**Background**

Assemblers drive screws at benches with heavy electric screwdrivers. The weight tires their arms and the reaction torque twists their wrists. We are a specialist maker of bench equipment and sell through dealers. We need a hand-guided handling stand that carries the tool, takes its reaction and lets the operator place it over the work. Dealers order each stand for one known tool, and fit and service it with hand tools.

**Goals**

- Float a tool of up to 9.6 kg, with its adapter and lead.
- Take a tool reaction of 60 N m about the upright axis and 35 N m about each level axis, at any reach.
- Travel 500 mm up and down and 300 mm in and out, by hand, at up to 0.5 m/s into the ends of travel.
- Let the dealer shorten both strokes on site; the setting must hold.
- Last 5 million screws at full reaction.
- Keep the tool from falling if whatever carries its weight fails.

**Constraints**

- 150 stands a year, at a making cost of no more than €1,200 without the tool.
- Stations stand side by side: at most 150 mm wide, 600 mm deep with the tool drawn in, and 1,150 mm high.
- At most 20 kg, so that one fitter can lift it on to the bench.
- Benches have M8 threaded inserts on 180 mm (along the reach) by 90 mm.
- Existing tool holders fix with four M8 screws on a 50 mm circle round an M12 centre screw.
- Every bench has mains power; few have compressed air.
- Indoor use, with dust and fine swarf.
- We run a general machine shop with sheet-metal and welding bays, and have suppliers for castings, extrusions, mouldings, coatings and catalogue motion parts.

The designer's answer:

**What the tool does to the stand**

The weight is the smaller problem. A 9.6 kg tool pulls with 94 N, but at full reach it hangs far in front of the guides, and a 60 N m kick about the upright axis comes with every screw. The stand has to float the weight and stay square under the kick.

**Two columns in line with the arm**

A single round column lets the carriage turn, so the upright reaction needs a second one. Two columns side by side at 150 mm pitch, with 45 mm sleeves, would be 195 mm wide, over the 150 mm limit. Closed up to 105 mm they would just fit, but each would take 571 N of the upright reaction instead of 400 N. I put them one behind the other, in line with the reach, and run the arm beside them. The stand is then 135 mm wide.

Each column is 25 mm hardened shafting. The 60 N m becomes 60 / 0.15 = 400 N sideways on each column, in opposite directions. A bridge ties them together high up, and the base holds their feet in seats 22 mm deep, each with an M10 screw from below and an M8 set screw from the side.

**An arm that disappears when pushed in**

A fixed rail with a moving block would always stick out by the full stroke, and the stand would be about 850 mm deep against a limit of 600. So the block is fixed and the rail slides through it. The rail, size 25 and 430 mm long, is itself the arm, which saves a separate beam and helps the cost. Drawn in, the stand is 544 mm deep.

At full reach the payload, taken at the flange, acts 369 mm ahead of the block's middle. With the arm's weight and the 35 N m reaction, the block sees about 75 N m. Its four M6 screws on 35 x 35 mm, at 10 N m, clamp with 8.3 kN each: 4 x 8.3 kN x 0.15 x 24.7 mm = 123 N m by friction. A shoulder on the carrier bar sets the block level.

**Floating the weight without air**

An air cylinder fails at benches without air. A counterweight adds 14 kg and takes the stand to about 29 kg. A bought spring balancer weighs 2.4 kg and needs no supply, and buying it avoids tooling for a spring and drum at 150 a year.

Carriage and arm weigh 4.4 kg, so with the largest tool the rope carries 14.0 kg, or 137 N. That is the very top of a 10 to 14 kg balancer. It floats tools from 5.6 to 9.6 kg; lighter tools get one of three weaker springs in the same housing, chosen with the order.

This sum also settles the carriage's material. In steel the carrier bar would weigh 1.9 kg more, and the rated tool would drop to 7.7 kg. Bar and sleeves are therefore aluminium 6061-T6.

The front column runs on above the bridge and carries the balancer between a head and a foot, so no separate mast is needed. The rope drops 35 mm behind that column. It hangs 40 mm ahead of the balancer's bolt, so it tries to swing the housing; a stay screw in the foot holds the rope guide against about 28 N.

**Keeping the carriage square**

Both sleeves slide freely, so pitching can only be taken by sideways forces between the two bushings in each sleeve, 147 mm apart. Payload, moving weight and the 35 N m reaction give about 110 N m at full reach, or 110 / 0.147 / 2 = 374 N a bushing. With the other reactions added, the worst bushing sees about 500 N against a rating of 1,990 N.

A 350 mm sleeve would halve the pitching load, but every millimetre of sleeve is a millimetre of height, and the stand would reach 1,175 mm. I keep 200 mm. The bar lies in a groove across each sleeve, whose shoulders carry the pitching moment; four M4 screws draw it in. Only the rear sleeve has a dowel, so the front one can find its place on its column.

**The bracket that takes every kick**

The tool flange and the plate on the rail's side are one piece of 80 x 80 x 12 aluminium angle, sawn and milled. A casting needs a pattern, and two plates need a joint in the most loaded corner. Most of it is milled to 8 mm, but under the rail the full 12 mm stays as a stiffener, for the 5 million screws. It passes the runner block with 1.5 mm to spare.

Two countersunk M5 screws and a 6 mm dowel fix it to the rail. The upright reaction pulls one screw with 60 N m / 57 mm = 1.05 kN, and the reaction about the rail pulls each with 35 N m / 10 mm / 2 = 1.75 kN. Their preload is about 6 kN.

**Stops that can be moved**

Landing at 0.5 m/s, 14 kg brings 1.75 J. Rubber rings on the front column take it, backed by split collars that clamp anywhere. The rings land on hardened washers in the sleeves' ends, so the wipers carry nothing. A clamped stop and a rubber ring on the rail's tail limit the reach outwards; a rubber buffer behind the flange ends it inwards. At the longest strokes the base, the bridge and a screw in the rail back these stops.

**Making 150 a year**

Everything made is cut from stock. Plates and bars are milled, round parts are turned, and the balancer's cover is laser cut and rolled. Base and bridge are bored to the same pitch, each in one set-up, so that the columns stand parallel. The two sleeves are alike, and so are the two collars. Bushings, wipers, rail guide, balancer and rubber parts are bought; the rail is ordered with its few holes made in its soft foot.

**Building and servicing it**

Columns go into the base first, then the lower collar and ring. The carriage is built on the bench, with block, rail and bracket, and lowered over both columns; only then are the front sleeve's screws tightened. Upper ring, collar and bridge follow, then the foot, head and balancer, the cover, and the rope.

The only lines are the working rope and a 2 mm safety rope that ties the balancer's housing to the column. The tool brings its own lead. The cover comes off with the load hanging, because the balancer's bolt head lies under it.

**Check against the brief**

- Payload 9.6 kg: not shown. The sum of 14.0 kg leaves no margin in the balancer, so the moving parts must be weighed, and lightened if they pass 4.4 kg. A tool whose centre hangs ahead of the flange adds to the 35 N m; block, bushings and bracket have still to be worked out for both together.
- Reactions of 60 and 35 N m: missed with the carriage high, otherwise to be tested. The bushings, block and screws have margin. But the bridge is held only by the columns, so with the carriage high each column gives about 400 N x 756³ / (12 x 210,000 x 19,200) = 3.6 mm. That is nearly 3° of yaw at the full 60 N m, or about 34 mm at the flange at full reach. Low down each column gives under 0.1 mm. The frame must be stiffened by a brace from base to bridge, within the 20 kg, as 30 mm columns would add 3 kg and only halve the yaw; how much yaw the work allows has to be asked of the buyer.
- Strokes: met, 514 and 310 mm between buffers.
- Speed into the ends of travel: missed at full reach. Stop settings: to be tested. A collar holds about 3 kN against an estimated landing of 2.4 kN; the rail stop holds 1.8 kN against 1.6 kN. The worst case is a hard landing at full reach: if nothing flexed, the payload would put 9.6 kg x 2,400 N / 14 kg x 0.369 m = 607 N m on the block, far over the 123 N m that its screws hold by friction. The rings must give way to longer, softer buffers, with a travel worked out so that the screws hold the landing and the weight together; that may cost height.
- 5 million screws: to be tested. I estimate ten million for the bracket when tightening. Loosening at full torque would bring an estimated 216 MPa beside a spare M5 hole near the flange, close to the 240 MPa yield. The bracket has no such hole, but it has two spare M4 holes beside the dowel; its stress at these and at the front screw's countersink has still to be worked out before release. The bridge's notch belongs in the same test, with the carriage high.
- No falling tool: missed in part. A pawl catches a broken spring and the safety rope a lost hanger, but nothing catches a broken working rope. A second rope must tie the carriage to a bought reel on the frame that locks in a fall; its jerk on the arm has to be worked out, and together with the new buffers, the stiffer frame and the drum brake named below it must fit in the 3 kg left.
- Width 135 mm against 150, height 1,025 mm against 1,150: met. Depth: not shown. The 544 mm end at the flange and leave 56 mm for the tool, whose depth the buyer must give.
- Mass: about 17 kg by the sum of the parts, to be weighed. A steel base would add 3.7 kg and break the limit.
- Bench and tool patterns: met, with M8 clearance holes on 180 x 90 mm, and four M8 threads on a 50 mm circle round a 13.5 mm hole for the M12.
- No compressed air: met, as the balancer works by a spring.
- Dust: wipers on every bushing and seals on the block; to be tested.
- Service with hand tools: met for the balancer and stops, which need only hex keys and a small spanner. Bushings are pressed in, so a dealer changes a whole sleeve.
- Cost: not costed; parts and hours must be added up against the €1,200. The bought balancer, the rail used as the arm, the angle bracket and the repeated parts serve it.

Two habits must be taught. There is no brake, so without a tool the balancer pulls the carriage up; tools are changed at the top stop or with the drum locked. And the stand must be screwed down before the tool goes on, because with the rated tool it tips forwards even when drawn in.

Forgetting the first habit low down would let 94 N throw the empty carriage up. The balancer's drum therefore needs a brake that leaves hand travel at 0.5 m/s free and holds this rise to little more, at a weight and price to be asked of its maker.

The softer buffers, the locking reel, the drum brake and the stiffer frame are not yet in the model that follows. All four hold up its release.

design.py (build123d, millimetres) builds the pieces and their assembly, and ends with product, the parts list, where each made piece names the folder of its shop programs. Its other words: bodies: what moves as one, the first standing still; joins: how the copies of a body hold; joints: a tree, each at 0 in the pose drawn; stops: copies that meet at the end of a range; couples: gears, screws, belts and cables; springs: their two ends; cables: drawn only; order: each copy with the way it comes from, and how far; show: about six seconds of the product at work; stands: false if it is held, hung or bolted down; mounted: what a wall, door or bench holds; carries: the load of its use; yearly: how many are made in a year; spec: the ratings, loads, sizes and flows of such a product; tools: tool points with their payload; tolerances: datums, sizes and fits that matter, by piece. Part 1 of 2:

FILE: design.py
"""Hand-guided handling stand: two columns, a profile rail arm and a spring balancer."""
import math

from build123d import *


# ---- Threads and holes
PITCH = {3: 0.5, 4: 0.7, 5: 0.8, 6: 1.0, 8: 1.25, 10: 1.5}  # ISO 261 coarse
TAP_DRILL = {4: 3.3, 5: 4.2, 6: 5.0, 8: 6.8, 10: 8.5}
CLEARANCE = {4: 4.5, 5: 5.5, 6: 6.6, 8: 9.0, 10: 11.0}  # ISO 273 medium
COUNTERBORE = {4: (8, 5), 5: (10, 5.5), 6: (11, 6.5), 8: (15, 9)}  # diameter and depth for ISO 4762 heads
SINK_HEAD, SINK_UNDER = 2.24, 0.3  # ISO 10642: a head's size in diameters, and how far it lies under the face
DRILL_ANGLE = 140
DRILL_PAST = 3  # pitches of drilled hole under a blind thread
EDGE = 0.5  # lead-in of seats, break of edges
PIN_FIT = 0.02  # a dowel's hole is reamed this much under where it is pressed in, and over where it slips

# ---- Base and columns
BASE_L, BASE_W, BASE_T = 210, 120, 30
BASE_CORNER, BASE_EDGE = 2, 1.5
BENCH_X, BENCH_Y = 180, 90  # four M8 socket screws into the bench
COLUMN_D = 25  # h6 precision shafting
COLUMN_PITCH = 150
COLUMN_X = COLUMN_PITCH / 2
COLUMN_SEAT = 25.03  # slip fit on the columns
COLUMN_EDGE, COLUMN_LEAD = 0.5, 2  # ground lead-in for bushings and wipers
COLUMN_THREAD = 22  # depth of the M10 holes
SEAT_DEPTH = 22
SEAT_Z = BASE_T - SEAT_DEPTH
CROSS_Z = BASE_T / 2

# ---- Lift stops and bridge
COLLAR_D, COLLAR_H, COLLAR_EDGE = 40, 15, 1
COLLAR_SLIT, COLLAR_SCREW_X, COLLAR_SEAT_Y = 1, 15.75, -7.5  # an M4 across the slit draws the collar shut
COLLAR_SPOT_D, COLLAR_SPOT_Y = 21, -14.3  # spot face round its counterbore, for the driver
COLLAR_TURNS = (180, -128)
RING_BORE, RING_CORD = 24, 6  # stretched 4 % on the column
BRIDGE_L, BRIDGE_W, BRIDGE_T, BRIDGE_Z = 200, 40, 25, 786
BRIDGE_CORNER = 1
SLIT = 2
CLAMP_X = 92.5
NOTCH_X, NOTCH_W, NOTCH_END, NOTCH_R = 44, 16, 5, 5  # the rope's way through the bridge
BRIDGE_THREAD = 11  # for the holder's foot
BRIDGE_TOP = BRIDGE_Z + BRIDGE_T
UPPER_COLLAR_Z = BRIDGE_Z - COLLAR_H
REAR_COLUMN_L = BRIDGE_TOP - SEAT_Z

# ---- Carriage
SLEEVE_D, SLEEVE_L, SLEEVE_EDGE = 45, 200, 1.5
SLEEVE_BORE = 26
RELIEF_D, RELIEF_Z = 32, 29  # the bore is wider between the bar's groove and the bushings
BUSH_D, BUSH_L, BUSH_TIGHT = 35, 40, 0.05  # compact ball bushing 25 x 35 x 40 in an H7 seat
WIPER_L, WIPER_BITE = 4, 0.2  # the lip is drawn into the column that it presses on
WASHER_D, WASHER_BORE, WASHER_T = 37, 26, 2  # DIN 988 support ring: the buffers land on it, and it lies on a shoulder of the sleeve
WASHER_SEAT, SEAT_EDGE = WASHER_D + 0.1, 0.3  # room for the retaining compound
WIPER_UNDER = WASHER_T + 0.5  # under the sleeve's end, clear of the washer
BUSH_SEAT = WIPER_UNDER + WIPER_L + BUSH_L
FLAT_Y = 14  # from a sleeve's axis to the floor of its groove
SLEEVE_SCREWS, SLEEVE_THREAD = 30, 7.5  # four M4 on a square
SLEEVE_PIN_D, SLEEVE_PIN_L, SLEEVE_PIN_DEPTH = 4, 20, 5
ARM_Z = UPPER_COLLAR_Z - RING_CORD - SLEEVE_L / 2
BAR_REAR, BAR_FRONT, BAR_H, BAR_T = -120, 385, 50, 15
BAR_PLAY = 0.12  # in the sleeves' grooves
BAR_CORNER, BAR_EDGE = 6, 0.8
BAR_Y = -FLAT_Y - BAR_T  # its outer face
STATIONS = [-COLUMN_X + k * COLUMN_PITCH for k in range(3)]  # hole patterns for sleeves; the third is spare
ROPE_OFFSET = 35  # behind the front column
ROPE_X, ROPE_D = COLUMN_X - ROPE_OFFSET, 3
ANCHOR_HOLES = [x - ROPE_OFFSET for x in STATIONS] + [COLUMN_X + ROPE_OFFSET]
SENSOR_X = 123  # spare M8 hole
EYE_D, EYE_HOLE, EYE_T, EYE_SHANK, EYE_L = 16, 7.2, 5, 7.5, 46
ANCHOR_D, ANCHOR_BORE, ANCHOR_EDGE = 12, 5.3, 0.3
ANCHOR_NECK, ANCHOR_NECK_L = 7, 4.5  # shorter than the eye is thick, so that the screw clamps it
ANCHOR_L = FLAT_Y - EYE_T / 2 + ANCHOR_NECK_L

# ---- Profile rail guide, size 25, low block
RAIL_L, RAIL_W, RAIL_H = 430, 23, 22
RAIL_FOOT_EDGE, RAIL_HEAD_EDGE = 1.5, 2.4
GUIDE_H, BLOCK_GAP = 36, 5.5  # the block's top and underside over the rail's underside
BLOCK_X, BLOCK_L, BLOCK_BODY, BLOCK_W = 344, 84, 58, 48
BLOCK_HOLES, BLOCK_THREAD = 35, 9  # four M6
BLOCK_PLAY, CAP_INSET, SEAL_T = 0.15, 0.7, 2
CAP_GROOVE, CAP_GROOVE_DEPTH = 4, 1.2  # between the two ribs of an end cap
BALL_D, BALL_Z, BALL_Y, RETURN_Y, BALLS = 4.5, 16, 11.8, 18.8, 28
CAP_SCREW_Y, CAP_SCREW_Z, CAP_SCREW_L, CAP_THREAD = 16, 27, 18, 6
RAIL_Y = BAR_Y - GUIDE_H  # its underside
LEDGE_L, LEDGE_W, LEDGE_H = 40, 4, 3  # the bar's shoulder under the block's reference face, which sets the arm level
HEEL_L, HEEL_H, HEEL_CORNER, HEEL_ROOT = 44, 8, 4, 8  # the bar is deeper there

# ---- Tool bracket: X runs across the flange, Y back along the gusset, Z = 0 is the rail's middle
ANGLE_LEG, ANGLE_T = 80, 8
STIFFENER_T, STIFFENER_TOP = 12, -18  # under the rail the gusset keeps the angle's full wall, to bear the tool's reaction
ANGLE_ROOT, RAIL_SEAT_CORNER = 2.3, 8.5  # radii of the milled inside: its roots, and the corner of the rail's seat
FLANGE, FLANGE_TOP, FLANGE_CORNER = 70, 12, 2
FLANGE_X = 403
FLANGE_Z = FLANGE_TOP - FLANGE / 2
FLANGE_CENTRE, FLANGE_PCD, FLANGE_BORE = 38, 50, 13.5
FLANGE_THREAD = 11  # the M8 beside the gusset runs on into the stiffener
RECESS_D, RECESS_DEPTH = 28, 5  # for a low head, DIN 7984 M12 without a washer, which stays 7 clear of the runner block
GUSSET_TIP, GUSSET_FOOT, GUSSET_CORNER = 24, 21, 3
RAIL_PIN_AT, RAIL_SCREW_PITCH = 42.5, 50
RAIL_PIN_D, RAIL_PIN_L = 6, 16
SPARE_M4 = [(RAIL_PIN_AT + side * 7, -4.5) for side in (-1, 1)]
BUFFER_D, BUFFER_CROWN = 15, 4
BUFFER_L = FLANGE_X - ANGLE_T - BAR_FRONT
BUFFER_AT = GUIDE_H + ANGLE_T + BAR_T / 2
RAIL_GAP = 2.5  # behind the flange, for the angle's inner radius and the sawn end
RAIL_FRONT = FLANGE_X - ANGLE_T - RAIL_GAP

# ---- Rail stop
STOP_D, STOP_T, STOP_X = 40, 10, -15
STOP_RING_BORE, STOP_CORD = 28, 7  # stretched over the rail's corners; its whole cord stands before the stop, and 2.8 of it take up 1.4 J
WINDOW_PLAY, WINDOW_R = 0.5, 2
STOP_SCREW_L = 8  # two set screws at right angles draw a corner of the window on to the rail
END_SCREW_X = STOP_X - STOP_T - 4.25  # its head backs the stop at full stroke, so that the rail cannot leave the block
RAIL_THREAD = 11

# ---- Balancer holder: X = 0 is the centre of its round nose
NOSE_X, NOSE_R = 60, 30
HOLDER_COLUMN = COLUMN_X - NOSE_X
SHELL_T, SHELL_PLAY, SHELL_Z, SHELL_H = 1.9, 0.3, 819, 190
SHELL_HOLE = 4.8  # ISO 273 coarse for M4
SHELL_SLOT = 9  # the two lower holes are slots, for the height at which the bridge is clamped
SHELL_REAR = -45
CHEEK = [(0, 0, 0), (SHELL_REAR, 0, 4), (SHELL_REAR, 141, 8), (-101, 170, 7), (-101, 182, 5), (-62, SHELL_H, 40), (0, SHELL_H, 0)]  # x, z, corner radius
HEAD_Z, HEAD_T, HEAD_REAR = 981, 25, -78
HEAD_SEAT = 17
LUG_SLOT, LUG_SLOT_END, SLOT_R, SLOT_LEAD = 16, -46, 5, 1
HANGER_X, HANGER_Z = 0, 998
HANGER_HOLE, HANGER_WINDOW = 8.2, 15.5
HANGER_SINK_D, HANGER_SINK = 14, 8.5  # the bolt's head lies under the shell, which slides on and off over it
SADDLE_R = 90.5  # clears the balancer's housing
SPARE_X, SPARE_Y, SPARE_THREAD = -48, 18, 10  # two M5 for accessories
FOOT_Z, FOOT_T, FOOT_REAR, FOOT_BORE = 822, 25, -36, 25.1
RIB_X, RIB_W, RIB_H = -3.5, 9, FOOT_Z - BRIDGE_TOP  # the foot stands on the bridge by this rib
FOOT_SCREW_PITCH = 26  # two M5 through the rib clock it
OUTLET_D, OUTLET_L, OUTLET_PLAY = 14, 20, 0.5  # the balancer's rope guide reaches into the foot's slot
ROPE_SLOT, ROPE_SLOT_END = OUTLET_D + 2 * OUTLET_PLAY, ROPE_X - NOSE_X + OUTLET_D / 2 + OUTLET_PLAY
STAY_X, STAY_Z = ROPE_X - (OUTLET_D + 5) / 2, 840  # an M5 across the slot: the rope's pull presses the guide on it with 28 N
SHELL_SCREW_X, SHELL_FOOT_Z, SHELL_THREAD = (-28, -10), 830, 8  # on the far side
FRONT_COLUMN_L = HEAD_Z + HEAD_SEAT - SEAT_Z
NUT_D, NUT_H, NUT_EDGE = 25, 12, 1
TOMMY_D, TOMMY_DEPTH = 4, 4  # for a hook spanner
STUD_L, STUD_PROUD = 45, 7
LUG_T, LUG_TOP, LUG_NOSE, LUG_EYE = 9, 11, 12, 12
HANGER_BUSH_D, HANGER_BUSH_NECK, HANGER_BUSH_NECK_D = 14, 4, LUG_EYE - 0.08
HANGER_PLAY = 0.5  # for the cast lug and the powder coat
HANGER_BUSH_T = (LUG_SLOT - LUG_T - HANGER_PLAY) / 2

# ---- Spring balancer, a bought unit: Z is its axis, towards the hub
BALANCER_X, BALANCER_Z, BALANCER_D, BALANCER_W = -44, 907, 178, 48
BALANCER_WALL = 2.5
HUB_STEPS = [(20, 4), (17.5, 14), (15, 20), (10, 30)]  # radius and height over the lid
LEVER_L, LEVER_W, LEVER_T, LEVER_ANGLE = 72, 13, 3, 46
LOCK_D, LOCK_R, LOCK_Z, LOCK_ANGLE = 8, 100, 18, 197
WORM_BOSS_L, WORM_BOSS_W, WORM_BOSS_TOP = 20, 11, 18
OUTLET_Y, SAFETY_EYE = -52, (94, 20)
SHAFT_D, ARBOR_D, BEARING_D, BEARING_RACE, BEARING_W = 12, 24, 28, 17, 8
BEARING_Z = (0, 12)
DRUM_R, DRUM_TAPER, DRUM_LEAD, DRUM_TURNS, WOUND_TURNS = 81, 4, 3.8, 4, 2  # the rope's spiral groove
DRUM_BACK, DRUM_FLANGE, DRUM_RIM, ROPE_START = -3, 2, 84, 1.5
ROPE_LEAVES = 10  # degrees above the horizontal
CASE_R, CASE_BACK, CASE_WALL = 78, -20.8, 1.2
SPRING_T, SPRING_W, SPRING_TURNS, SPRING_HOOK = 1.6, 16, 16, 5
SPRING_Z = CASE_BACK + CASE_WALL + 0.3
WORM_MODULE, WORM_TEETH, WORM_D, WORM_Z = 0.8, 22, 6.4, 31
WHEEL_W, WHEEL_FLATS = 8, 10  # the worm wheel sits on two flats of the shaft
WORM_Y = (WORM_MODULE * WORM_TEETH + WORM_D) / 2
SAFETY_D, SAFETY_X, SAFETY_Z = 2, BALANCER_X + SAFETY_EYE[0], BALANCER_Z + SAFETY_EYE[1]  # the safety rope
GRIP_X, GRIP_Y, GRIP_L, GRIP_W, GRIP_T, GRIP_ROPES = 67, -19, 17, 12, 5, 6  # the clamp that closes its loop

# ---- Strokes between the buffers; rated 500 and 300
LIFT = ARM_Z - SLEEVE_L / 2 - (BASE_T + COLLAR_H + RING_CORD)
REACH = BLOCK_X - BLOCK_L / 2 - (STOP_X + STOP_CORD)

UP = (Align.CENTER, Align.CENTER, Align.MIN)
DOWN = (Align.CENTER, Align.CENTER, Align.MAX)
# Turns that point a piece's Z at the viewer, away, towards the flange, towards the rear, and down
NEAR, FAR, AHEAD, BEHIND, BELOW = (90, 0, 0), (-90, 0, 0), (0, 90, 0), (0, -90, 0), (180, 0, 0)


# ---------------------------------------------------------------- Features
def drill_point(d):
    return d / 2 / math.tan(math.radians(DRILL_ANGLE / 2))


def plain_hole(d, depth):
    """A flat-ended hole under the current locations."""
    Cylinder(d / 2, depth, align=DOWN, mode=Mode.SUBTRACT)


def drilled_hole(d, depth):
    """A blind hole that ends in the drill's point."""
    plain_hole(d, depth)
    with Locations((0, 0, -depth)):
        Cone(0, d / 2, drill_point(d), align=DOWN, mode=Mode.SUBTRACT)


def tapped_hole(size, depth):
    """A blind thread, drawn at its major diameter, with the core hole under it."""
    plain_hole(size, depth)
    drilled_hole(TAP_DRILL[size], depth + DRILL_PAST * PITCH[size])


def lead_in(d, size=EDGE):
    Cone(d / 2, d / 2 + size, size, align=DOWN, mode=Mode.SUBTRACT)


def cap_screw_hole(size, depth):
    plain_hole(CLEARANCE[size], depth)
    plain_hole(*COUNTERBORE[size])


def sink_depth(size):
    return (SINK_HEAD * size - CLEARANCE[size]) / 2 + SINK_UNDER


def countersunk_hole(size, depth):
    plain_hole(CLEARANCE[size], depth)
    lead_in(CLEARANCE[size], sink_depth(size))


def turned(*outline):
    """A solid of revolution about Z from (radius, z) corners."""
    with BuildPart() as body:
        with BuildSketch(Plane.XZ):
            with BuildLine():
                Polyline(*outline, close=True)
            make_face()
        revolve(axis=Axis.Z)
    return body.part


def rounded_outline(corners):
    """A face from (x, y, corner radius) points."""
    with BuildSketch() as outline:
        with BuildLine():
            Polyline(*[c[:2] for c in corners], close=True)
        make_face()
        for x, y, radius in corners:
            if radius:
                fillet(outline.vertices().sort_by_distance((x, y, 0))[0], radius)
    return outline.sketch


# ---------------------------------------------------------------- Frame
def make_base_plate():
    with BuildPart() as base:
        with BuildSketch() as plan:
            Rectangle(BASE_L, BASE_W)
            chamfer(plan.vertices(), BASE_CORNER)
        extrude(amount=BASE_T)
        chamfer(base.edges().group_by(Axis.Z)[-1], BASE_EDGE)
        chamfer(base.edges().group_by(Axis.Z)[0], EDGE)
        with Locations((0, 0, BASE_T)):
            with GridLocations(BENCH_X, BENCH_Y, 2, 2):
                cap_screw_hole(8, BASE_T)
            with GridLocations(COLUMN_PITCH, 0, 2, 1):
                plain_hole(COLUMN_SEAT, SEAT_DEPTH)
                lead_in(COLUMN_SEAT)
        with Locations(Location((0, 0, 0), BELOW)):  # for the column screws
            with GridLocations(COLUMN_PITCH, 0, 2, 1):
                countersunk_hole(10, BASE_T)
        with Locations(Location((BASE_L / 2, 0, CROSS_Z), AHEAD), Location((-BASE_L / 2, 0, CROSS_Z), BEHIND)):
            plain_hole(8, BASE_L / 2 - COLUMN_X)  # cross screws
    return base.part


def column(length, tapped_ends):
    r = COLUMN_D / 2
    with BuildPart() as shaft:
        add(turned((0, 0), (r - COLUMN_EDGE, 0), (r, COLUMN_LEAD), (r, length - COLUMN_LEAD), (r - COLUMN_EDGE, length), (0, length)))
        with Locations(*[Location((0, 0, 0), BELOW), Location((0, 0, length))][:tapped_ends]):
            tapped_hole(10, COLUMN_THREAD)
    return shaft.part


def make_front_column():
    return column(FRONT_COLUMN_L, 2)


def make_rear_column():
    return column(REAR_COLUMN_L, 1)


def make_stop_collar():
    with BuildPart() as collar:
        Cylinder(COLLAR_D / 2, COLLAR_H, align=UP)
        chamfer(collar.edges().filter_by(GeomType.CIRCLE), COLLAR_EDGE)
        with Locations(Location((0, 0, COLLAR_H)), Location((0, 0, 0), BELOW)):
            plain_hole(COLUMN_SEAT, COLLAR_H)
            lead_in(COLUMN_SEAT)
        Box(COLLAR_D / 2, COLLAR_SLIT, COLLAR_H, align=(Align.MIN, Align.CENTER, Align.MIN), mode=Mode.SUBTRACT)
        with Locations(Location((COLLAR_SCREW_X, -COLLAR_D / 2, COLLAR_H / 2), NEAR)):
            plain_hole(COLLAR_SPOT_D, COLLAR_D / 2 + COLLAR_SPOT_Y)
            plain_hole(COUNTERBORE[4][0], COLLAR_D / 2 + COLLAR_SEAT_Y)
            plain_hole(CLEARANCE[4], COLLAR_D / 2)
            plain_hole(4, COLLAR_D)
    return collar.part


def make_bridge():
    with BuildPart() as bridge:
        with BuildSketch() as plan:
            Rectangle(BRIDGE_L, BRIDGE_W)
            chamfer(plan.vertices(), BRIDGE_CORNER)
            with Locations((NOTCH_X, NOTCH_END)):
                RectangleRounded(NOTCH_W, BRIDGE_W, NOTCH_R, align=(Align.CENTER, Align.MAX), mode=Mode.SUBTRACT)
        extrude(amount=BRIDGE_T)
        chamfer(bridge.edges().filter_by(Plane.XY), EDGE)
        with Locations(Location((0, 0, BRIDGE_T)), Location((0, 0, 0), BELOW)):
            with GridLocations(COLUMN_PITCH, 0, 2, 1):
                plain_hole(COLUMN_SEAT, BRIDGE_T)
                lead_in(COLUMN_SEAT)
        with GridLocations(BRIDGE_L, 0, 2, 1):
            Box(BRIDGE_L - COLUMN_PITCH, SLIT, BRIDGE_T, align=UP, mode=Mode.SUBTRACT)
        with Locations(Location((0, BRIDGE_W / 2, BRIDGE_T / 2), FAR)):
            with GridLocations(2 * CLAMP_X, 0, 2, 1):
                cap_screw_hole(6, BRIDGE_W / 2)
                plain_hole(6, BRIDGE_W)
        with Locations(*[(NOSE_X + x, y, BRIDGE_T) for x, y in FOOT_SCREWS]):
            tapped_hole(5, BRIDGE_THREAD)
    return bridge.part


# ---------------------------------------------------------------- Carriage
def make_guide_sleeve():
    with BuildPart() as sleeve:
        Cylinder(SLEEVE_D / 2, SLEEVE_L)
        chamfer(sleeve.edges().filter_by(GeomType.CIRCLE), SLEEVE_EDGE)
        Hole(SLEEVE_BORE / 2)
        with Locations(Location((0, 0, SLEEVE_L / 2)), Location((0, 0, -SLEEVE_L / 2), BELOW)):
            plain_hole(RELIEF_D, SLEEVE_L / 2 - RELIEF_Z)
            plain_hole(BUSH_D, BUSH_SEAT)
            plain_hole(WASHER_SEAT, WASHER_T)
            lead_in(WASHER_SEAT, SEAT_EDGE)
            with Locations((0, 0, -WASHER_T)):
                lead_in(BUSH_D, SEAT_EDGE)
        with Locations(Location((0, -FLAT_Y, 0), NEAR)):
            Box(SLEEVE_D, BAR_H, SLEEVE_D / 2, align=UP, mode=Mode.SUBTRACT)
            with GridLocations(SLEEVE_SCREWS, SLEEVE_SCREWS, 2, 2):
                tapped_hole(4, SLEEVE_THREAD)
            with GridLocations(SLEEVE_SCREWS, 0, 2, 1):  # a dowel hole each side, so that it goes on either way up
                drilled_hole(SLEEVE_PIN_D + PIN_FIT, SLEEVE_PIN_DEPTH + 1)
    return sleeve.part


def make_carrier_bar():
    """Lies flat: X as in the stand, Y up its height, Z = 0 the face on the sleeves."""
    with BuildPart() as bar:
        with BuildSketch():
            add(rounded_outline(BAR_PLAN))
        extrude(amount=BAR_T, dir=(0, 0, 1))
        chamfer(bar.edges().filter_by(Plane.XY), BAR_EDGE)
        with Locations((BLOCK_X, -BLOCK_W / 2, BAR_T)):
            Box(LEDGE_L, LEDGE_W, LEDGE_H, align=(Align.CENTER, Align.MAX, Align.MIN))
        with Locations(*[(x, 0, BAR_T) for x in STATIONS]):
            with GridLocations(SLEEVE_SCREWS, SLEEVE_SCREWS, 2, 2):
                cap_screw_hole(4, BAR_T)
            with Locations((-SLEEVE_SCREWS / 2, 0)):
                plain_hole(SLEEVE_PIN_D - PIN_FIT, BAR_T)
                lead_in(SLEEVE_PIN_D - PIN_FIT)
        with Locations(*[(x, 0, BAR_T) for x in ANCHOR_HOLES]):
            plain_hole(5, BAR_T)
        with Locations((SENSOR_X, 0, BAR_T)):
            plain_hole(8, BAR_T)
        with Locations(Location((BLOCK_X, 0, 0), BELOW)):  # for the runner block
            with GridLocations(BLOCK_HOLES, BLOCK_HOLES, 2, 2):
                cap_screw_hole(6, BAR_T)
    return bar.part


def make_rope_anchor():
    with BuildPart() as anchor:
        Cylinder(ANCHOR_D / 2, ANCHOR_L - ANCHOR_NECK_L, align=UP)
        Cylinder(ANCHOR_NECK / 2, ANCHOR_L, align=UP)
        rims = anchor.edges().filter_by(GeomType.CIRCLE).sort_by(Axis.Z)
        chamfer([rims[0], rims[-1]], ANCHOR_EDGE)
        Hole(ANCHOR_BORE / 2)
    return anchor.part


# ---------------------------------------------------------------- Arm
def rail_seat():
    """The room for the rail on the gusset's inside, open to the top and the rear."""
    rear, top = ANGLE_LEG + ANGLE_T, FLANGE_TOP + ANGLE_T
    with BuildPart() as seat:
        with BuildSketch(Plane.YZ.offset(ANGLE_T)):
            add(rounded_outline([(ANGLE_T, STIFFENER_TOP, RAIL_SEAT_CORNER), (rear, STIFFENER_TOP, 0), (rear, top, 0), (ANGLE_T, top, 0)]))
        extrude(amount=STIFFENER_T, dir=(1, 0, 0))
        fillet(seat.edges().group_by(Axis.X)[0], ANGLE_ROOT)
    return seat.part


def make_tool_bracket():
    with BuildPart() as bracket:
        with BuildSketch(Plane.YZ):
            add(rounded_outline(GUSSET))
        extrude(amount=STIFFENER_T, dir=(1, 0, 0))
        with BuildSketch(Plane.XZ):
            add(rounded_outline(FLANGE_PLATE))
        extrude(amount=ANGLE_T, dir=(0, 1, 0))
        fillet(bracket.edges().filter_by(Axis.Z).sort_by_distance((STIFFENER_T, ANGLE_T, FLANGE_Z))[0], ANGLE_ROOT)
        add(rail_seat(), mode=Mode.SUBTRACT)
        with Locations(Location((FLANGE_CENTRE, 0, FLANGE_Z), NEAR)):
            plain_hole(FLANGE_BORE, ANGLE_T)
            with PolarLocations(FLANGE_PCD / 2, 4):
                tapped_hole(8, FLANGE_THREAD)
                lead_in(8)
        with Locations(Location((FLANGE_CENTRE, ANGLE_T, FLANGE_Z), FAR)):
            plain_hole(RECESS_D, RECESS_DEPTH)
        with Locations(Location((BUFFER_AT, 0, 0), NEAR)):
            plain_hole(5, ANGLE_T)
        with Locations(*[Location((0, y, 0), BEHIND) for y in RAIL_SCREWS]):  # the cones keep the bracket from turning about its dowel
            countersunk_hole(5, ANGLE_T)
        with Locations(Location((0, RAIL_PIN_AT, 0), BEHIND)):
            plain_hole(RAIL_PIN_D - PIN_FIT, ANGLE_T)
            lead_in(RAIL_PIN_D - PIN_FIT)
        with Locations(*[Location((0, y, z), BEHIND) for y, z in SPARE_M4]):  # for handles and other accessories
            plain_hole(4, STIFFENER_T)
    return bracket.part


def make_rail_stop():
    """Z = 0 is the face that backs the buffer ring."""
    with BuildPart() as stop:
        Cylinder(STOP_D / 2, STOP_T, align=DOWN)
        chamfer(stop.edges().filter_by(GeomType.CIRCLE).sort_by(Axis.Z)[0], COLLAR_EDGE)
        with BuildSketch():
            RectangleRounded(RAIL_W + WINDOW_PLAY, RAIL_H + WINDOW_PLAY, WINDOW_R)
        extrude(amount=-STOP_T, mode=Mode.SUBTRACT)
        with Locations(Location((0, -STOP_D / 2, -STOP_T / 2), NEAR), Location((STOP_D / 2, 0, -STOP_T / 2), AHEAD)):
            plain_hole(6, STOP_D / 2)
    return stop.part


# ---------------------------------------------------------------- Balancer holder
def nose_plan(rear, radius):
    """A half round at X = 0, and straight sides back to rear."""
    with BuildSketch() as plan:
        with BuildLine():
            Polyline((0, radius), (rear, radius), (rear, -radius), (0, -radius))
            ThreePointArc((0, -radius), (radius, 0), (0, radius))
        make_face()
    return plan.sketch


def make_holder_shell():
    inner = NOSE_R + SHELL_PLAY
    outer = inner + SHELL_T
    rear = min(x for x, _, _ in CHEEK)
    with BuildPart() as shell:
        with BuildSketch():
            add(nose_plan(rear, outer))
            add(nose_plan(rear, inner), mode=Mode.SUBTRACT)
        extrude(amount=SHELL_H)
        with BuildSketch(Plane.XZ):
            add(rounded_outline(CHEEK))
            Rectangle(2 * outer, SHELL_H, align=(Align.MIN, Align.MIN))
        extrude(amount=2 * outer, both=True, mode=Mode.INTERSECT)
        with Locations(Location((HANGER_X - NOSE_X, -outer, HANGER_Z - SHELL_Z), NEAR)):
            plain_hole(HANGER_WINDOW, SHELL_T)
        with BuildSketch(Plane.XZ.offset(-outer)):
            with Locations(*[(x, SHELL_HEAD_Z - SHELL_Z) for x in SHELL_SCREW_X]):
                Circle(SHELL_HOLE / 2)
            with Locations(*[(x, SHELL_FOOT_Z - SHELL_Z) for x in SHELL_SCREW_X]):
                SlotOverall(SHELL_SLOT, SHELL_HOLE, rotation=90)
        extrude(amount=SHELL_T, mode=Mode.SUBTRACT)
    return shell.part


def make_holder_head():
    with BuildPart() as head:
        extrude(nose_plan(HEAD_REAR, NOSE_R), HEAD_T, dir=(0, 0, 1))
        with BuildSketch():
            with Locations((LUG_SLOT_END, 0)):
                RectangleRounded(2 * NOSE_R, LUG_SLOT, SLOT_R, align=(Align.MAX, Align.CENTER))
            with Locations((HEAD_REAR, 0)):  # lead-in for the lug and its bushes
                RegularPolygon(LUG_SLOT / 2 + SLOT_LEAD, 4)
        extrude(amount=HEAD_T, mode=Mode.SUBTRACT)
        with Locations((BALANCER_X - NOSE_X, 0, BALANCER_Z - HEAD_Z)):
            Cylinder(SADDLE_R, 2 * NOSE_R, rotation=NEAR, mode=Mode.SUBTRACT)
        with Locations(Location((HOLDER_COLUMN, 0, 0), BELOW)):
            plain_hole(COLUMN_SEAT, HEAD_SEAT)
            lead_in(COLUMN_SEAT)
            plain_hole(CLEARANCE[10], HEAD_T)
        with Locations(Location((HANGER_X - NOSE_X, -NOSE_R, HANGER_Z - HEAD_Z), NEAR)):
            plain_hole(HANGER_SINK_D, HANGER_SINK)
            plain_hole(HANGER_HOLE, NOSE_R)
            plain_hole(8, 2 * NOSE_R)
        with Locations((SPARE_X, 0, HEAD_T)):
            with GridLocations(0, 2 * SPARE_Y, 1, 2):
                tapped_hole(5, SPARE_THREAD)
        with Locations(*[Location((x, NOSE_R, SHELL_HEAD_Z - HEAD_Z), FAR) for x in SHELL_SCREW_X]):
            tapped_hole(4, SHELL_THREAD)
    return head.part


def make_holder_foot():
    with BuildPart() as foot:
        extrude(nose_plan(FOOT_REAR, NOSE_R), FOOT_T, dir=(0, 0, 1))
        with BuildSketch():
            with Locations((ROPE_SLOT_END, 0)):
                RectangleRounded(2 * NOSE_R, ROPE_SLOT, SLOT_R, align=(Align.MAX, Align.CENTER))
        extrude(amount=FOOT_T, mode=Mode.SUBTRACT)
        with Locations((RIB_X, 0, 0)):
            Box(RIB_W, BRIDGE_W, RIB_H, align=DOWN)
        with Locations(Location((HOLDER_COLUMN, 0, FOOT_T)), Location((HOLDER_COLUMN, 0, 0), BELOW)):
            plain_hole(FOOT_BORE, FOOT_T)
            lead_in(FOOT_BORE)
        with Locations(*[(x, y, FOOT_T) for x, y in FOOT_SCREWS]):
            cap_screw_hole(5, FOOT_T + RIB_H)
        with Locations(Location((STAY_X - NOSE_X, -NOSE_R, STAY_Z - FOOT_Z), NEAR)):
            cap_screw_hole(5, NOSE_R)
            plain_hole(5, 2 * NOSE_R)
        with Locations(*[Location((x, NOSE_R, SHELL_FOOT_Z - FOOT_Z), FAR) for x in SHELL_SCREW_X]):
            tapped_hole(4, SHELL_THREAD)
    return foot.part


def make_top_nut():
    with BuildPart() as nut:
        Cylinder(NUT_D / 2, NUT_H, align=UP)
        chamfer(nut.edges().filter_by(GeomType.CIRCLE), NUT_EDGE)
        Hole(10 / 2)
        with Locations(Location((0, NUT_D / 2, NUT_H / 2), FAR)):
            drilled_hole(TOMMY_D, TOMMY_DEPTH)
    return nut.part


def make_hanger_bush():
    """Z = 0 is the shoulder on the balancer's lug."""
    with BuildPart() as bush:
        Cylinder(HANGER_BUSH_D / 2, HANGER_BUSH_T, align=UP)
        Cylinder(HANGER_BUSH_NECK_D / 2, HANGER_BUSH_NECK, align=DOWN)
        rims = bush.edges().filter_by(GeomType.CIRCLE).sort_by(Axis.Z)
        chamfer([rims[0], rims[-1]], EDGE)
        Hole(HANGER_HOLE / 2)
    return bush.part


# ---------------------------------------------------------------- Bought: screws and small parts
def hex_socket(across_flats, z, depth):
    with BuildPart() as key:
        with BuildSketch(Plane.XY.offset(z)):
            RegularPolygon(across_flats / 2, 6, major_radius=False)
        extrude(amount=-depth)
    return key.part


def screw(d, length, head, across_flats, socket_depth):
    """head: its outline from the shank outwards and up."""
    with BuildPart() as body:
        add(turned((0, -length), (d / 2 - 0.6, -length), (d / 2, 0.6 - length), *head, (0, head[-1][1])))
        add(hex_socket(across_flats, head[-1][1], socket_depth), mode=Mode.SUBTRACT)
    return body.part


def make_cap_screw(d, length):  # ISO 4762
    radius, key = {4: (3.5, 3), 5: (4.25, 4), 6: (5, 5), 8: (6.5, 6)}[d]
    return screw(d, length, [(d / 2, 0), (radius, 0), (radius, 0.9 * d), (radius - 0.1 * d, d)], key, 0.55 * d)


def make_set_screw(d, length):  # ISO 4026
    return screw(d, length, [(d / 2, 0)], d / 2, 0.39 * length)


def make_countersunk_screw(d, length):  # ISO 10642
    radius = SINK_HEAD * d / 2
    return screw(d, length, [(d / 2, d / 2 - radius), (radius, 0)], 0.6 * d, 0.44 * d)


def make_button_screw(length):  # ISO 7380 M4
    d, radius, height, key = 4, 3.8, 2.2, 2.5
    with BuildPart() as body:
        with BuildSketch(Plane.XZ):
            with BuildLine():
                Polyline((0.45 * radius, height), (0, height), (0, -length), (d / 2 - 0.6, -length), (d / 2, 0.6 - length), (d / 2, 0), (radius, 0), (radius, 0.15 * height))
                RadiusArc((radius, 0.15 * height), (0.45 * radius, height), -1.2 * radius)
            make_face()
        revolve(axis=Axis.Z)
        add(hex_socket(key, height, 0.6 * height), mode=Mode.SUBTRACT)
    return body.part


def make_top_stud():
    with BuildPart() as stud:
        Cylinder(10 / 2, STUD_L, align=DOWN)
        chamfer(stud.edges().filter_by(GeomType.CIRCLE), 0.6)
    return stud.part


def make_dowel(d, length):  # ISO 2338 m6
    with BuildPart() as pin:
        Cylinder(d / 2, length, align=UP)
        chamfer(pin.edges().filter_by(GeomType.CIRCLE), 0.1 * d)
    return pin.part


def make_anchor_washer():  # ISO 7089 M5
    with BuildPart() as washer:
        Cylinder(10 / 2, 1, align=UP)
        Hole(5.3 / 2)
    return washer.part


def make_stop_washer():  # DIN 988
    with BuildPart() as washer:
        Cylinder(WASHER_D / 2, WASHER_T, align=DOWN)
        Hole(WASHER_BORE / 2)
    return washer.part


def make_buffer_ring(bore, cord):
    with BuildPart() as ring:
        Torus((bore + cord) / 2, cord / 2)
    return ring.part


def make_flange_buffer_stud():
    with BuildPart() as stud:
        Cylinder(5 / 2, ANGLE_T, align=DOWN)
        Cylinder(BUFFER_D / 2, 1, align=UP)
    return stud.part


def make_flange_buffer():
    with BuildPart() as rubber:
        with Locations((0, 0, 1)):
            Cylinder(BUFFER_D / 2, BUFFER_L - 1, align=UP)
        fillet(rubber.edges().sort_by(Axis.Z)[-1], BUFFER_CROWN)
    return rubber.part


def make_ball_bushing():  # cup, cage and balls are one solid, and the cup carries the whole interference
    with BuildPart() as bushing:
        Cylinder((BUSH_D + BUSH_TIGHT) / 2, BUSH_L, align=UP)
        chamfer(bushing.edges().filter_by(GeomType.CIRCLE), 0.8)
        Hole(COLUMN_D / 2 + 0.02)
        with Locations((0, 0, BUSH_L / 2)):  # the cage's windows over six loaded rows of balls
            with PolarLocations(COLUMN_D / 2, 6):
                Box(3, 3, BUSH_L - 12, mode=Mode.SUBTRACT)
    return bushing.part


def make_wiper():  # its steel case is drawn as part of the rubber
    lip, rim = COLUMN_D / 2 - WIPER_BITE, (BUSH_D + BUSH_TIGHT) / 2
    return turned((rim - 2, 0), (rim - 0.4, 0), (rim, 0.4), (rim, WIPER_L), (lip + 1, WIPER_L), (lip, WIPER_L - 0.3), (lip, WIPER_L - 1), (lip + 1, WIPER_L - 1.6), (rim - 2, WIPER_L - 1.6))


def make_rope_eye():
    """Swaged terminal: the eye's axis is Z, the rope leaves along Y."""
    with BuildPart() as eye:
        with Locations(Location((0, 0, 0), FAR)):
            add(turned((0, EYE_D / 2 - 1), (EYE_T / 2 - 0.3, EYE_D / 2 - 1), (EYE_SHANK / 2, EYE_D / 2 + 4), (EYE_SHANK / 2, EYE_L - 5), (ROPE_D / 2 + 0.7, EYE_L), (ROPE_D / 2, EYE_L), (ROPE_D / 2, EYE_D), (0, EYE_D)))
        Cylinder(EYE_D / 2, EYE_T)
        Hole(EYE_HOLE / 2)
    return eye.part


def make_safety_rope_grip():  # its two jaws, screw and nut are one solid
    """The rope's two ends lie along X, one each side of the screw."""
    with BuildPart() as grip:
        with BuildSketch():
            RectangleRounded(GRIP_L, GRIP_W, 1)
        extrude(amount=GRIP_T / 2, both=True)
        with BuildSketch(Plane.XY.offset(GRIP_T / 2)):
            RegularPolygon(5.5 / 2, 6, major_radius=False)
        extrude(amount=2.4)
        with GridLocations(0, GRIP_ROPES, 1, 2):
            Cylinder(SAFETY_D / 2, GRIP_L, rotation=AHEAD, mode=Mode.SUBTRACT)
    return grip.part


# ---------------------------------------------------------------- Bought: profile rail guide (along X, underside on Z = 0)
def rail_section(play=0.0):
    w, h = RAIL_W / 2 + play, RAIL_H + play
    half = [(w - RAIL_FOOT_EDGE, 0), (w, RAIL_FOOT_EDGE), (w, h - RAIL_HEAD_EDGE), (w - RAIL_HEAD_EDGE, h)]
    with BuildSketch() as section:
        Polygon(*half, *[(-y, z) for y, z in reversed(half)], align=None)
        with Locations((BALL_Y, BALL_Z), (-BALL_Y, BALL_Z)):
            Circle(BALL_D / 2 + 0.03 - play, mode=Mode.SUBTRACT)
    return section.sketch


def ball_way(radius, side):
    """The closed way of one circuit: along the rail, round in each end cap and back through the block."""
    turn = (RETURN_Y - BALL_Y) / 2
    with BuildPart() as way:
        with BuildLine(Plane.XY.offset(BALL_Z)) as path:
            a, near, far = BLOCK_BODY / 2, side * BALL_Y, side * RETURN_Y
            Line((-a, near), (a, near))
            ThreePointArc((a, near), (a + turn, (near + far) / 2), (a, far))
            Line((a, far), (-a, far))
            ThreePointArc((-a, far), (-a - turn, (near + far) / 2), (-a, near))
        with BuildSketch(Plane((-a, near, BALL_Z), z_dir=(1, 0, 0))):
            Circle(radius)
        sweep(path=path.wire())
    return way.part, path.wire()


def make_profile_rail():
    """X = 0 is its front end. It is ordered undrilled, and its maker puts these four holes in the soft foot, clear of the hardened tracks."""
    with BuildPart() as rail:
        with BuildSketch(Plane.YZ):
            add(rail_section())
        extrude(amount=-RAIL_L)
        with Locations(*[Location((x, 0, 0), BELOW) for x in RAIL_HOLES]):
            tapped_hole(5, RAIL_THREAD)
        with Locations(Location((RAIL_PIN_X, 0, 0), BELOW)):
            plain_hole(RAIL_PIN_D + PIN_FIT, RAIL_PIN_L - ANGLE_T + 1)
    return rail.part


def block_slice(start, end, inset, play):
    """A length of the runner block's outline, open for the rail."""
    with BuildPart() as body:
        with BuildSketch(Plane.YZ.offset(start)) as section:
            with Locations((0, BLOCK_GAP)):
                Rectangle(BLOCK_W - 2 * inset, GUIDE_H - BLOCK_GAP - inset, align=(Align.CENTER, Align.MIN))
            chamfer(section.vertices(), 1)
            add(rail_section(play), mode=Mode.SUBTRACT)
        extrude(amount=end - start)
    return body.part


def make_runner_block():
    with BuildPart() as block:
        add(block_slice(-BLOCK_BODY / 2, BLOCK_BODY / 2, 0, BLOCK_PLAY))
        with BuildSketch(Plane.YZ):
            with Locations(*[(side * y, BALL_Z) for side in (-1, 1) for y in (BALL_Y, RETURN_Y)]):
                Circle(BALL_D / 2 + 0.03)
        extrude(amount=BLOCK_BODY, both=True, mode=Mode.SUBTRACT)
        with Locations((0, 0, GUIDE_H)):
            with GridLocations(BLOCK_HOLES, BLOCK_HOLES, 2, 2):
                plain_hole(6, BLOCK_THREAD)
        with Locations(Location((BLOCK_BODY / 2, 0, CAP_SCREW_Z), AHEAD), Location((-BLOCK_BODY / 2, 0, CAP_SCREW_Z), BEHIND)):
            with GridLocations(0, 2 * CAP_SCREW_Y, 1, 2):
                plain_hole(3, CAP_THREAD)
    return block.part


def make_block_end_cap():
    turn, middle = (RETURN_Y - BALL_Y) / 2, (BLOCK_BODY + BLOCK_L - 2 * SEAL_T) / 4
    with BuildPart() as cap:
        add(block_slice(BLOCK_BODY / 2, BLOCK_L / 2 - SEAL_T, CAP_INSET, BLOCK_PLAY))
        with BuildSketch(Plane.YZ.offset(middle)):
            Rectangle(BLOCK_W, GUIDE_H, align=(Align.CENTER, Align.MIN))
            with Locations((0, BLOCK_GAP + CAP_GROOVE_DEPTH)):
                Rectangle(BLOCK_W - 2 * (CAP_INSET + CAP_GROOVE_DEPTH), GUIDE_H, align=(Align.CENTER, Align.MIN), mode=Mode.SUBTRACT)
        extrude(amount=CAP_GROOVE / 2, both=True, mode=Mode.SUBTRACT)
        with Locations((BLOCK_BODY / 2, 0, BALL_Z)):  # the balls turn here
            with GridLocations(0, BALL_Y + RETURN_Y, 1, 2):
                Torus(turn, BALL_D / 2 + 0.1, mode=Mode.SUBTRACT)
        with Locations(Location((BLOCK_L / 2, 0, CAP_SCREW_Z), AHEAD)):
            with GridLocations(0, 2 * CAP_SCREW_Y, 1, 2):
                plain_hole(3, BLOCK_L / 2)
        with Locations(*[Location((middle, side * (BLOCK_W / 2 - CAP_INSET), CAP_SCREW_Z), turned_to) for side, turned_to in ((-1, NEAR), (1, FAR))]):
            plain_hole(3, CAP_GROOVE_DEPTH + 1.5)  # side ports for grease
    return cap.part


def make_block_end_seal():
    with BuildPart() as seal:
        add(block_slice(BLOCK_L / 2 - SEAL_T, BLOCK_L / 2, 2 * CAP_INSET, 0.03))
        with Locations(Location((BLOCK_L / 2, 0, CAP_SCREW_Z), AHEAD)):
            with GridLocations(0, 2 * CAP_SCREW_Y, 1, 2):
                plain_hole(3, SEAL_T)
                lead_in(3, 1.5)
            with Locations((-2, 0)):
                plain_hole(6, SEAL_T)  # front port for grease
    return seal.part


def make_block_cap_screw():
    return screw(3, CAP_SCREW_L, [(1.5, -1.5), (3, 0)], 2, 1.2)


def make_ball_chain():
    """One circuit's balls in their spacer band."""
    band, path = ball_way(0.6, 1)
    with BuildPart() as chain:
        add(band)
        with Locations(*[path @ ((k + 0.5) / BALLS) for k in range(BALLS)]):
            Sphere(BALL_D / 2, rotation=(0, 0, 45))
    return chain.part


# ---------------------------------------------------------------- Bought: spring balancer
def make_balancer_housing():
    r, half, wall = BALANCER_D / 2, BALANCER_W / 2, BALANCER_WALL
    eye = (HANGER_X - BALANCER_X, HANGER_Z - BALANCER_Z)
    outlet = ROPE_X - BALANCER_X
    with BuildPart() as housing:
        with Locations((0, 0, -half)):
            Cylinder(r, BALANCER_W - wall, align=UP)
        fillet(housing.edges().sort_by(Axis.Z)[0], wall)
        with BuildSketch():  # the lug that it hangs by
            add(rounded_outline([(-14, r - 2, 0), (0, r / 2, 0), (eye[0] + LUG_NOSE, r / 2, 0), (eye[0] + LUG_NOSE, eye[1] + 2, 3), (eye[0] + 1, eye[1] + LUG_TOP, 8)]))
            with Locations(eye):
                Circle(LUG_EYE / 2, mode=Mode.SUBTRACT)
        extrude(amount=LUG_T / 2, both=True)
        with Locations((outlet + 7, OUTLET_Y, 2)):  # rope outlet
            Box(26, 40, 22, align=(Align.MAX, Align.MIN, Align.CENTER))
        with Locations(Location((outlet, OUTLET_Y, 0), NEAR)):  # its guide is drawn as part of the housing
            Cylinder(OUTLET_D / 2, OUTLET_L, align=UP)
        with Locations(SAFETY_EYE):
            with Locations((-4, 0)):
                Box(16, 12, 5)
            Hole(2)
        with Locations((0, 0, wall - half)):
            Cylinder(r - wall, BALANCER_W, align=UP, mode=Mode.SUBTRACT)
            with PolarLocations(r - wall - 1, 4, 60):  # teeth for the safety pawl
                Box(4, 6, 15, align=UP)
        with Locations((outlet + 4, OUTLET_Y + 4, 3)):
            Box(20, 40, 16, align=(Align.MAX, Align.MIN, Align.CENTER), mode=Mode.SUBTRACT)
        with Locations(Location((outlet, OUTLET_Y - OUTLET_L, 0), NEAR)):
            plain_hole(2 * ROPE_D, OUTLET_L + 5)
            lead_in(2 * ROPE_D, 1)
        with Locations((0, 0, -half)):
            Cylinder(ARBOR_D / 2, 4, align=DOWN)
        Hole(SHAFT_D / 2)
    return housing.part


def make_balancer_lid():
    r, half = BALANCER_D / 2, BALANCER_W / 2
    with BuildPart() as lid:
        with Locations((0, 0, half)):
            Cylinder(r, BALANCER_WALL, align=DOWN)
            chamfer(lid.edges().sort_by(Axis.Z)[-1], EDGE)
            for radius, height in HUB_STEPS[:-1]:
                Cylinder(radius, height, align=UP)
        with Locations((0, 0, WORM_Z)):  # boss and rooms of the worm and its wheel
            Box(WORM_BOSS_L, WORM_BOSS_TOP, WORM_BOSS_W, align=(Align.CENTER, Align.MIN, Align.CENTER))
            Cylinder(WORM_MODULE * (WORM_TEETH + 3) / 2, WHEEL_W + 0.4, mode=Mode.SUBTRACT)
            with Locations((0, WORM_Y)):
                Cylinder(WORM_D / 2 + WORM_MODULE + 0.1, 2 * r, rotation=AHEAD, mode=Mode.SUBTRACT)
        Hole(SHAFT_D / 2)
    return lid.part


def make_balancer_shaft():
    half = BALANCER_W / 2
    cap_r, cap_z = HUB_STEPS[-1]
    cap_foot = half + HUB_STEPS[-2][1] + LEVER_T
    with BuildPart() as shaft:
        add(turned((0, -half - 4), (SHAFT_D / 2, -half - 4), (SHAFT_D / 2, BALANCER_WALL - half), (ARBOR_D / 2, BALANCER_WALL - half), (ARBOR_D / 2, DRUM_BACK),
                   (BEARING_RACE / 2, DRUM_BACK), (BEARING_RACE / 2, BEARING_Z[0]), (SHAFT_D / 2, BEARING_Z[0]), (SHAFT_D / 2, cap_foot), (cap_r, cap_foot),
                   (cap_r, half + cap_z - 1), (cap_r - 1, half + cap_z), (0, half + cap_z)))
        add(hex_socket(8, half + cap_z, 5), mode=Mode.SUBTRACT)
        with Locations((0, 0, WORM_Z)):
            with GridLocations(0, WHEEL_FLATS + SHAFT_D, 1, 2):
                Box(SHAFT_D, SHAFT_D, WHEEL_W, mode=Mode.SUBTRACT)
        with Locations((ARBOR_D / 2, SPRING_T / 2, SPRING_Z)):  # slot for the spring's inner hook
            Box(2 * SPRING_HOOK + 0.4, SPRING_T + 0.1, SPRING_W, align=UP, mode=Mode.SUBTRACT)
    return shaft.part


def make_balancer_lever():
    with BuildPart() as lever:
        with BuildSketch(Plane.XY.offset(BALANCER_W / 2 + HUB_STEPS[-2][1])):
            Circle(HUB_STEPS[-2][0])
            SlotCenterPoint((LEVER_L / 2, 0), (LEVER_L, 0), LEVER_W)
            Circle(SHAFT_D / 2, mode=Mode.SUBTRACT)
            with Locations((LEVER_L, 0)):
                Circle(3, mode=Mode.SUBTRACT)
        extrude(amount=LEVER_T)
    return lever.part


def make_balancer_drum_lock():  # the pin is left out
    """The knob of the pin that locks the drum while the rope is changed; Z is radial."""
    with BuildPart() as knob:
        with Locations((0, 0, BALANCER_D / 2)):
            Cylinder(LOCK_D / 2, LOCK_R - BALANCER_D / 2, align=UP)
        fillet(knob.edges().sort_by(Axis.Z)[-1], 1.5)
    return knob.part


def make_balancer_worm_wheel():
    pitch_r = WORM_MODULE * WORM_TEETH / 2
    m = WORM_MODULE
    with BuildPart() as wheel:
        with BuildSketch():
            Circle(pitch_r - 1.25 * m)
            with PolarLocations(pitch_r, WORM_TEETH, 90):
                Polygon((-1.5 * m, -m), (m, -0.25 * m), (m, 0.25 * m), (-1.5 * m, m), align=None)
            Circle(SHAFT_D / 2, mode=Mode.SUBTRACT)
            with GridLocations(0, WHEEL_FLATS + 1, 1, 2):
                Rectangle(0.6 * SHAFT_D, 1)
        extrude(amount=WHEEL_W / 2, both=True)
    return wheel.part


def make_balancer_worm():
    """Its thread is drawn as rings."""
    m, root, lead = WORM_MODULE, WORM_D / 2 - 1.25 * WORM_MODULE, math.pi * WORM_MODULE
    tip = WORM_D / 2 + m
    rings = [(radius, (k + 0.5) * lead + z * m) for k in range(-2, 2) for radius, z in ((root, -1.1), (tip, -0.25), (tip, 0.25), (root, 1.1))]
    with BuildPart() as worm:
        add(turned((0, -10), (tip, -10), (tip, -6.5), (root, -6.5), *rings, (root, 6.5), (tip, 6.5), (tip, 10), (0, 10)))
        add(hex_socket(4, 10, 3), mode=Mode.SUBTRACT)
    return worm.part

def rope_spiral(radius, turns):
    """A round section led along the drum's groove, from the anchor at its large end."""
    steps = 24 * turns
    angles = [math.radians(ROPE_LEAVES) - 2 * math.pi * k / 24 for k in range(steps + 1)]
    points = [((DRUM_R - DRUM_TAPER * k / 24) * math.cos(a), (DRUM_R - DRUM_TAPER * k / 24) * math.sin(a), ROPE_START + DRUM_LEAD * k / 24) for k, a in enumerate(angles)]
    with BuildPart() as spiral:
        with BuildLine() as path:
            for k in range(0, steps, 6):
                ThreePointArc(points[k], points[k + 3], points[k + 6])
        with BuildSketch(Plane(points[0], z_dir=path.wire() % 0)):
            Circle(radius)
        sweep(path=path.wire())
    return spiral.part


def make_balancer_drum():
    face = BEARING_Z[1] + BEARING_W
    foot = DRUM_BACK + DRUM_FLANGE

    def cone(z):  # the rope lies half in its groove
        return DRUM_R - DRUM_TAPER * (z - ROPE_START) / DRUM_LEAD - 0.5

    with BuildPart() as drum:
        add(turned((BEARING_D / 2, BEARING_Z[0]), (BEARING_D / 2 + 5, BEARING_Z[0]), (BEARING_D / 2 + 5, face - 4), (cone(face - 4) - 7, face - 4), (cone(foot) - 9, foot), (cone(foot) - 9, DRUM_BACK),
                   (DRUM_RIM, DRUM_BACK), (DRUM_RIM, foot), (cone(foot), foot), (cone(face), face), (BEARING_D / 2, face),
                   (BEARING_D / 2, BEARING_Z[1]), (BEARING_D / 2 - 2, BEARING_Z[1]), (BEARING_D / 2 - 2, BEARING_Z[0] + BEARING_W), (BEARING_D / 2, BEARING_Z[0] + BEARING_W)))
        add(rope_spiral(ROPE_D / 2 + 0.1, DRUM_TURNS), mode=Mode.SUBTRACT)
    return drum.part


def make_balancer_rope():
    return rope_spiral(ROPE_D / 2, WOUND_TURNS)


def make_balancer_spring_case():
    hole = ARBOR_D / 2 + 0.1
    with BuildPart() as case:
        add(turned((hole, CASE_BACK), (CASE_R, CASE_BACK), (CASE_R, DRUM_BACK - CASE_WALL), (DRUM_RIM - 1, DRUM_BACK - CASE_WALL), (DRUM_RIM - 1, DRUM_BACK),
                   (CASE_R - CASE_WALL, DRUM_BACK), (CASE_R - CASE_WALL, CASE_BACK + CASE_WALL), (hole, CASE_BACK + CASE_WALL)))
        with Locations((CASE_R, -SPRING_T / 2, SPRING_Z + SPRING_W / 2)):  # window for the spring's outer hook
            Box(SPRING_HOOK, SPRING_T + 0.1, SPRING_W / 2 + 0.2, mode=Mode.SUBTRACT)
    return case.part


def make_balancer_spring():
    """Flat spiral spring, hooked into the shaft's arbor and into the wall of its case."""
    first, last = ARBOR_D / 2, CASE_R - CASE_WALL - SPRING_T
    halves = 2 * SPRING_TURNS
    stops = [(-1) ** k * (first + (last - first) * max(0, min(k - 1, halves - 2)) / (halves - 2)) for k in range(halves + 1)]
    with BuildPart() as spring:
        with BuildSketch(Plane.XY.offset(SPRING_Z)):
            with BuildLine():
                for extra in (0, SPRING_T):
                    ends = [x + math.copysign(extra, x) for x in stops]
                    for a, b in zip(ends, ends[1:]):
                        ThreePointArc((a, 0), ((a + b) / 2, (b - a) / 2), (b, 0))
                for x in (stops[0], stops[-1]):
                    Line((x, 0), (x + math.copysign(SPRING_T, x), 0))
            make_face()
        extrude(amount=SPRING_W, dir=(0, 0, 1))
        with Locations((first - SPRING_HOOK, 0, SPRING_Z)):
            Box(SPRING_HOOK + SPRING_T / 2, SPRING_T, SPRING_W, align=(Align.MIN, Align.MIN, Align.MIN))
        with Locations((last + SPRING_T / 2, 0, SPRING_Z + SPRING_W / 2)):
            Box(SPRING_HOOK, SPRING_T, SPRING_W / 2, align=(Align.MIN, Align.MAX, Align.CENTER))
    return spring.part


def make_balancer_pawl():  # its pivot and spring are left out
    """Lies on the spring case, and swings out into the housing's teeth if the spring breaks."""
    with BuildPart() as pawl:
        with BuildSketch(Plane.XZ):
            with Locations((CASE_R, DRUM_BACK - CASE_WALL)):
                Rectangle(4, 10, align=(Align.MIN, Align.MAX))
        revolve(axis=Axis.Z, revolution_arc=25)
    return pawl.part


def make_balancer_bearing_ring(inside, outside):  # 6001; the balls are drawn as part of the outer ring
    with BuildPart() as ring:
        Cylinder(outside / 2, BEARING_W, align=UP)
        Hole(inside / 2)
    return ring.part


# ---------------------------------------------------------------- Places that pieces share
GUSSET = [(0, FLANGE_TOP, 0), (0, FLANGE_TOP - FLANGE, 0), (GUSSET_FOOT, FLANGE_TOP - FLANGE, 0), (ANGLE_LEG, FLANGE_TOP - GUSSET_TIP, GUSSET_CORNER), (ANGLE_LEG, FLANGE_TOP, GUSSET_CORNER)]
FLANGE_PLATE = [(0, FLANGE_TOP, 0), (0, FLANGE_TOP - FLANGE, 0), (FLANGE, FLANGE_TOP - FLANGE, FLANGE_CORNER), (FLANGE, FLANGE_TOP, FLANGE_CORNER)]
RAIL_SCREWS = [RAIL_PIN_AT + side * RAIL_SCREW_PITCH / 2 for side in (-1, 1)]
RAIL_HOLES = [FLANGE_X - y - RAIL_FRONT for y in RAIL_SCREWS] + [END_SCREW_X - RAIL_FRONT]
RAIL_PIN_X = FLANGE_X - RAIL_PIN_AT - RAIL_FRONT
BAR_SIDE = (BAR_H - BAR_PLAY) / 2
HEEL = [(BLOCK_X - HEEL_L / 2 - HEEL_H, -BAR_SIDE, HEEL_ROOT), (BLOCK_X - HEEL_L / 2, -BAR_SIDE - HEEL_H, HEEL_CORNER),
        (BLOCK_X + HEEL_L / 2, -BAR_SIDE - HEEL_H, HEEL_CORNER), (BLOCK_X + HEEL_L / 2 + HEEL_H, -BAR_SIDE, HEEL_ROOT)]
BAR_PLAN = [(BAR_REAR, -BAR_SIDE, BAR_CORNER), *HEEL, (BAR_FRONT, -BAR_SIDE, BAR_CORNER), (BAR_FRONT, BAR_SIDE, BAR_CORNER), (BAR_REAR, BAR_SIDE, BAR_CORNER)]
SHELL_HEAD_Z = HEAD_Z + HEAD_T / 2
SHELL_SCREWS = [(x, z) for z in (SHELL_FOOT_Z, SHELL_HEAD_Z) for x in SHELL_SCREW_X]
FOOT_SCREWS = [(RIB_X, side * FOOT_SCREW_PITCH / 2) for side in (-1, 1)]
SIDES = (1, -1)
GUSSET_Y = RAIL_Y - ANGLE_T
STOP_Y, STOP_Z = RAIL_Y + (RAIL_H - WINDOW_PLAY) / 2, ARM_Z - WINDOW_PLAY / 2
HEAD_TOP = HEAD_Z + HEAD_T

if __name__ == "__main__":
    guide = Location((BLOCK_X, RAIL_Y, ARM_Z), FAR)
    block_ends = [guide, guide * Rot(0, 0, 180)]
    balancer = Location((BALANCER_X, 0, BALANCER_Z), NEAR)
    sleeves = [Location((side * COLUMN_X, 0, ARM_Z)) for side in SIDES]
    sleeve_ends = [sleeve * Location((0, 0, 0), turn) for sleeve in sleeves for turn in ((0, 0, 0), BELOW)]
    collars = [Location((COLUMN_X, 0, z), (0, 0, turn)) for z, turn in zip((BASE_T, UPPER_COLLAR_Z), COLLAR_TURNS)]
    stop_screws = [Location((STOP_X - STOP_T / 2, RAIL_Y - STOP_SCREW_L, STOP_Z), NEAR), Location((STOP_X - STOP_T / 2, STOP_Y, ARM_Z - RAIL_W / 2 - STOP_SCREW_L), BELOW)]
    collar, sleeve, bushing, wiper, hanger_bush = make_stop_collar(), make_guide_sleeve(), make_ball_bushing(), make_wiper(), make_hanger_bush()
    ring, end_cap, end_seal, chain = make_buffer_ring(RING_BORE, RING_CORD), make_block_end_cap(), make_block_end_seal(), make_ball_chain()
    inner_ring, outer_ring = make_balancer_bearing_ring(SHAFT_D, BEARING_RACE), make_balancer_bearing_ring(BEARING_RACE + 0.1, BEARING_D)

    assembly = Compound(children=[
        Location((0, 0, 0)) * make_base_plate(),  # Base plate-1
        Location((COLUMN_X, 0, SEAT_Z)) * make_front_column(),  # Front column-1
        Location((-COLUMN_X, 0, SEAT_Z)) * make_rear_column(),  # Rear column-1
        *[Location((side * COLUMN_X, 0, SINK_UNDER), BELOW) * make_countersunk_screw(10, 25) for side in SIDES],  # Column screw
        *[Location((side * (COLUMN_X + COLUMN_D / 2 + 16), 0, CROSS_Z), turn) * make_set_screw(8, 16) for side, turn in zip(SIDES, (AHEAD, BEHIND))],  # Cross screw
        *[place * collar for place in collars],  # Stop collar
        *[place * Location((COLLAR_SCREW_X, COLLAR_SEAT_Y, COLLAR_H / 2), NEAR) * make_cap_screw(4, 16) for place in collars],  # Collar screw
        *[Location((COLUMN_X, 0, z)) * ring for z in (BASE_T + COLLAR_H + RING_CORD / 2, UPPER_COLLAR_Z - RING_CORD / 2)],  # Column buffer ring
        Location((0, 0, BRIDGE_Z)) * make_bridge(),  # Bridge-1
        *[Location((side * CLAMP_X, BRIDGE_W / 2 - COUNTERBORE[6][1], BRIDGE_Z + BRIDGE_T / 2), FAR) * make_cap_screw(6, 30) for side in SIDES],  # Bridge clamp screw
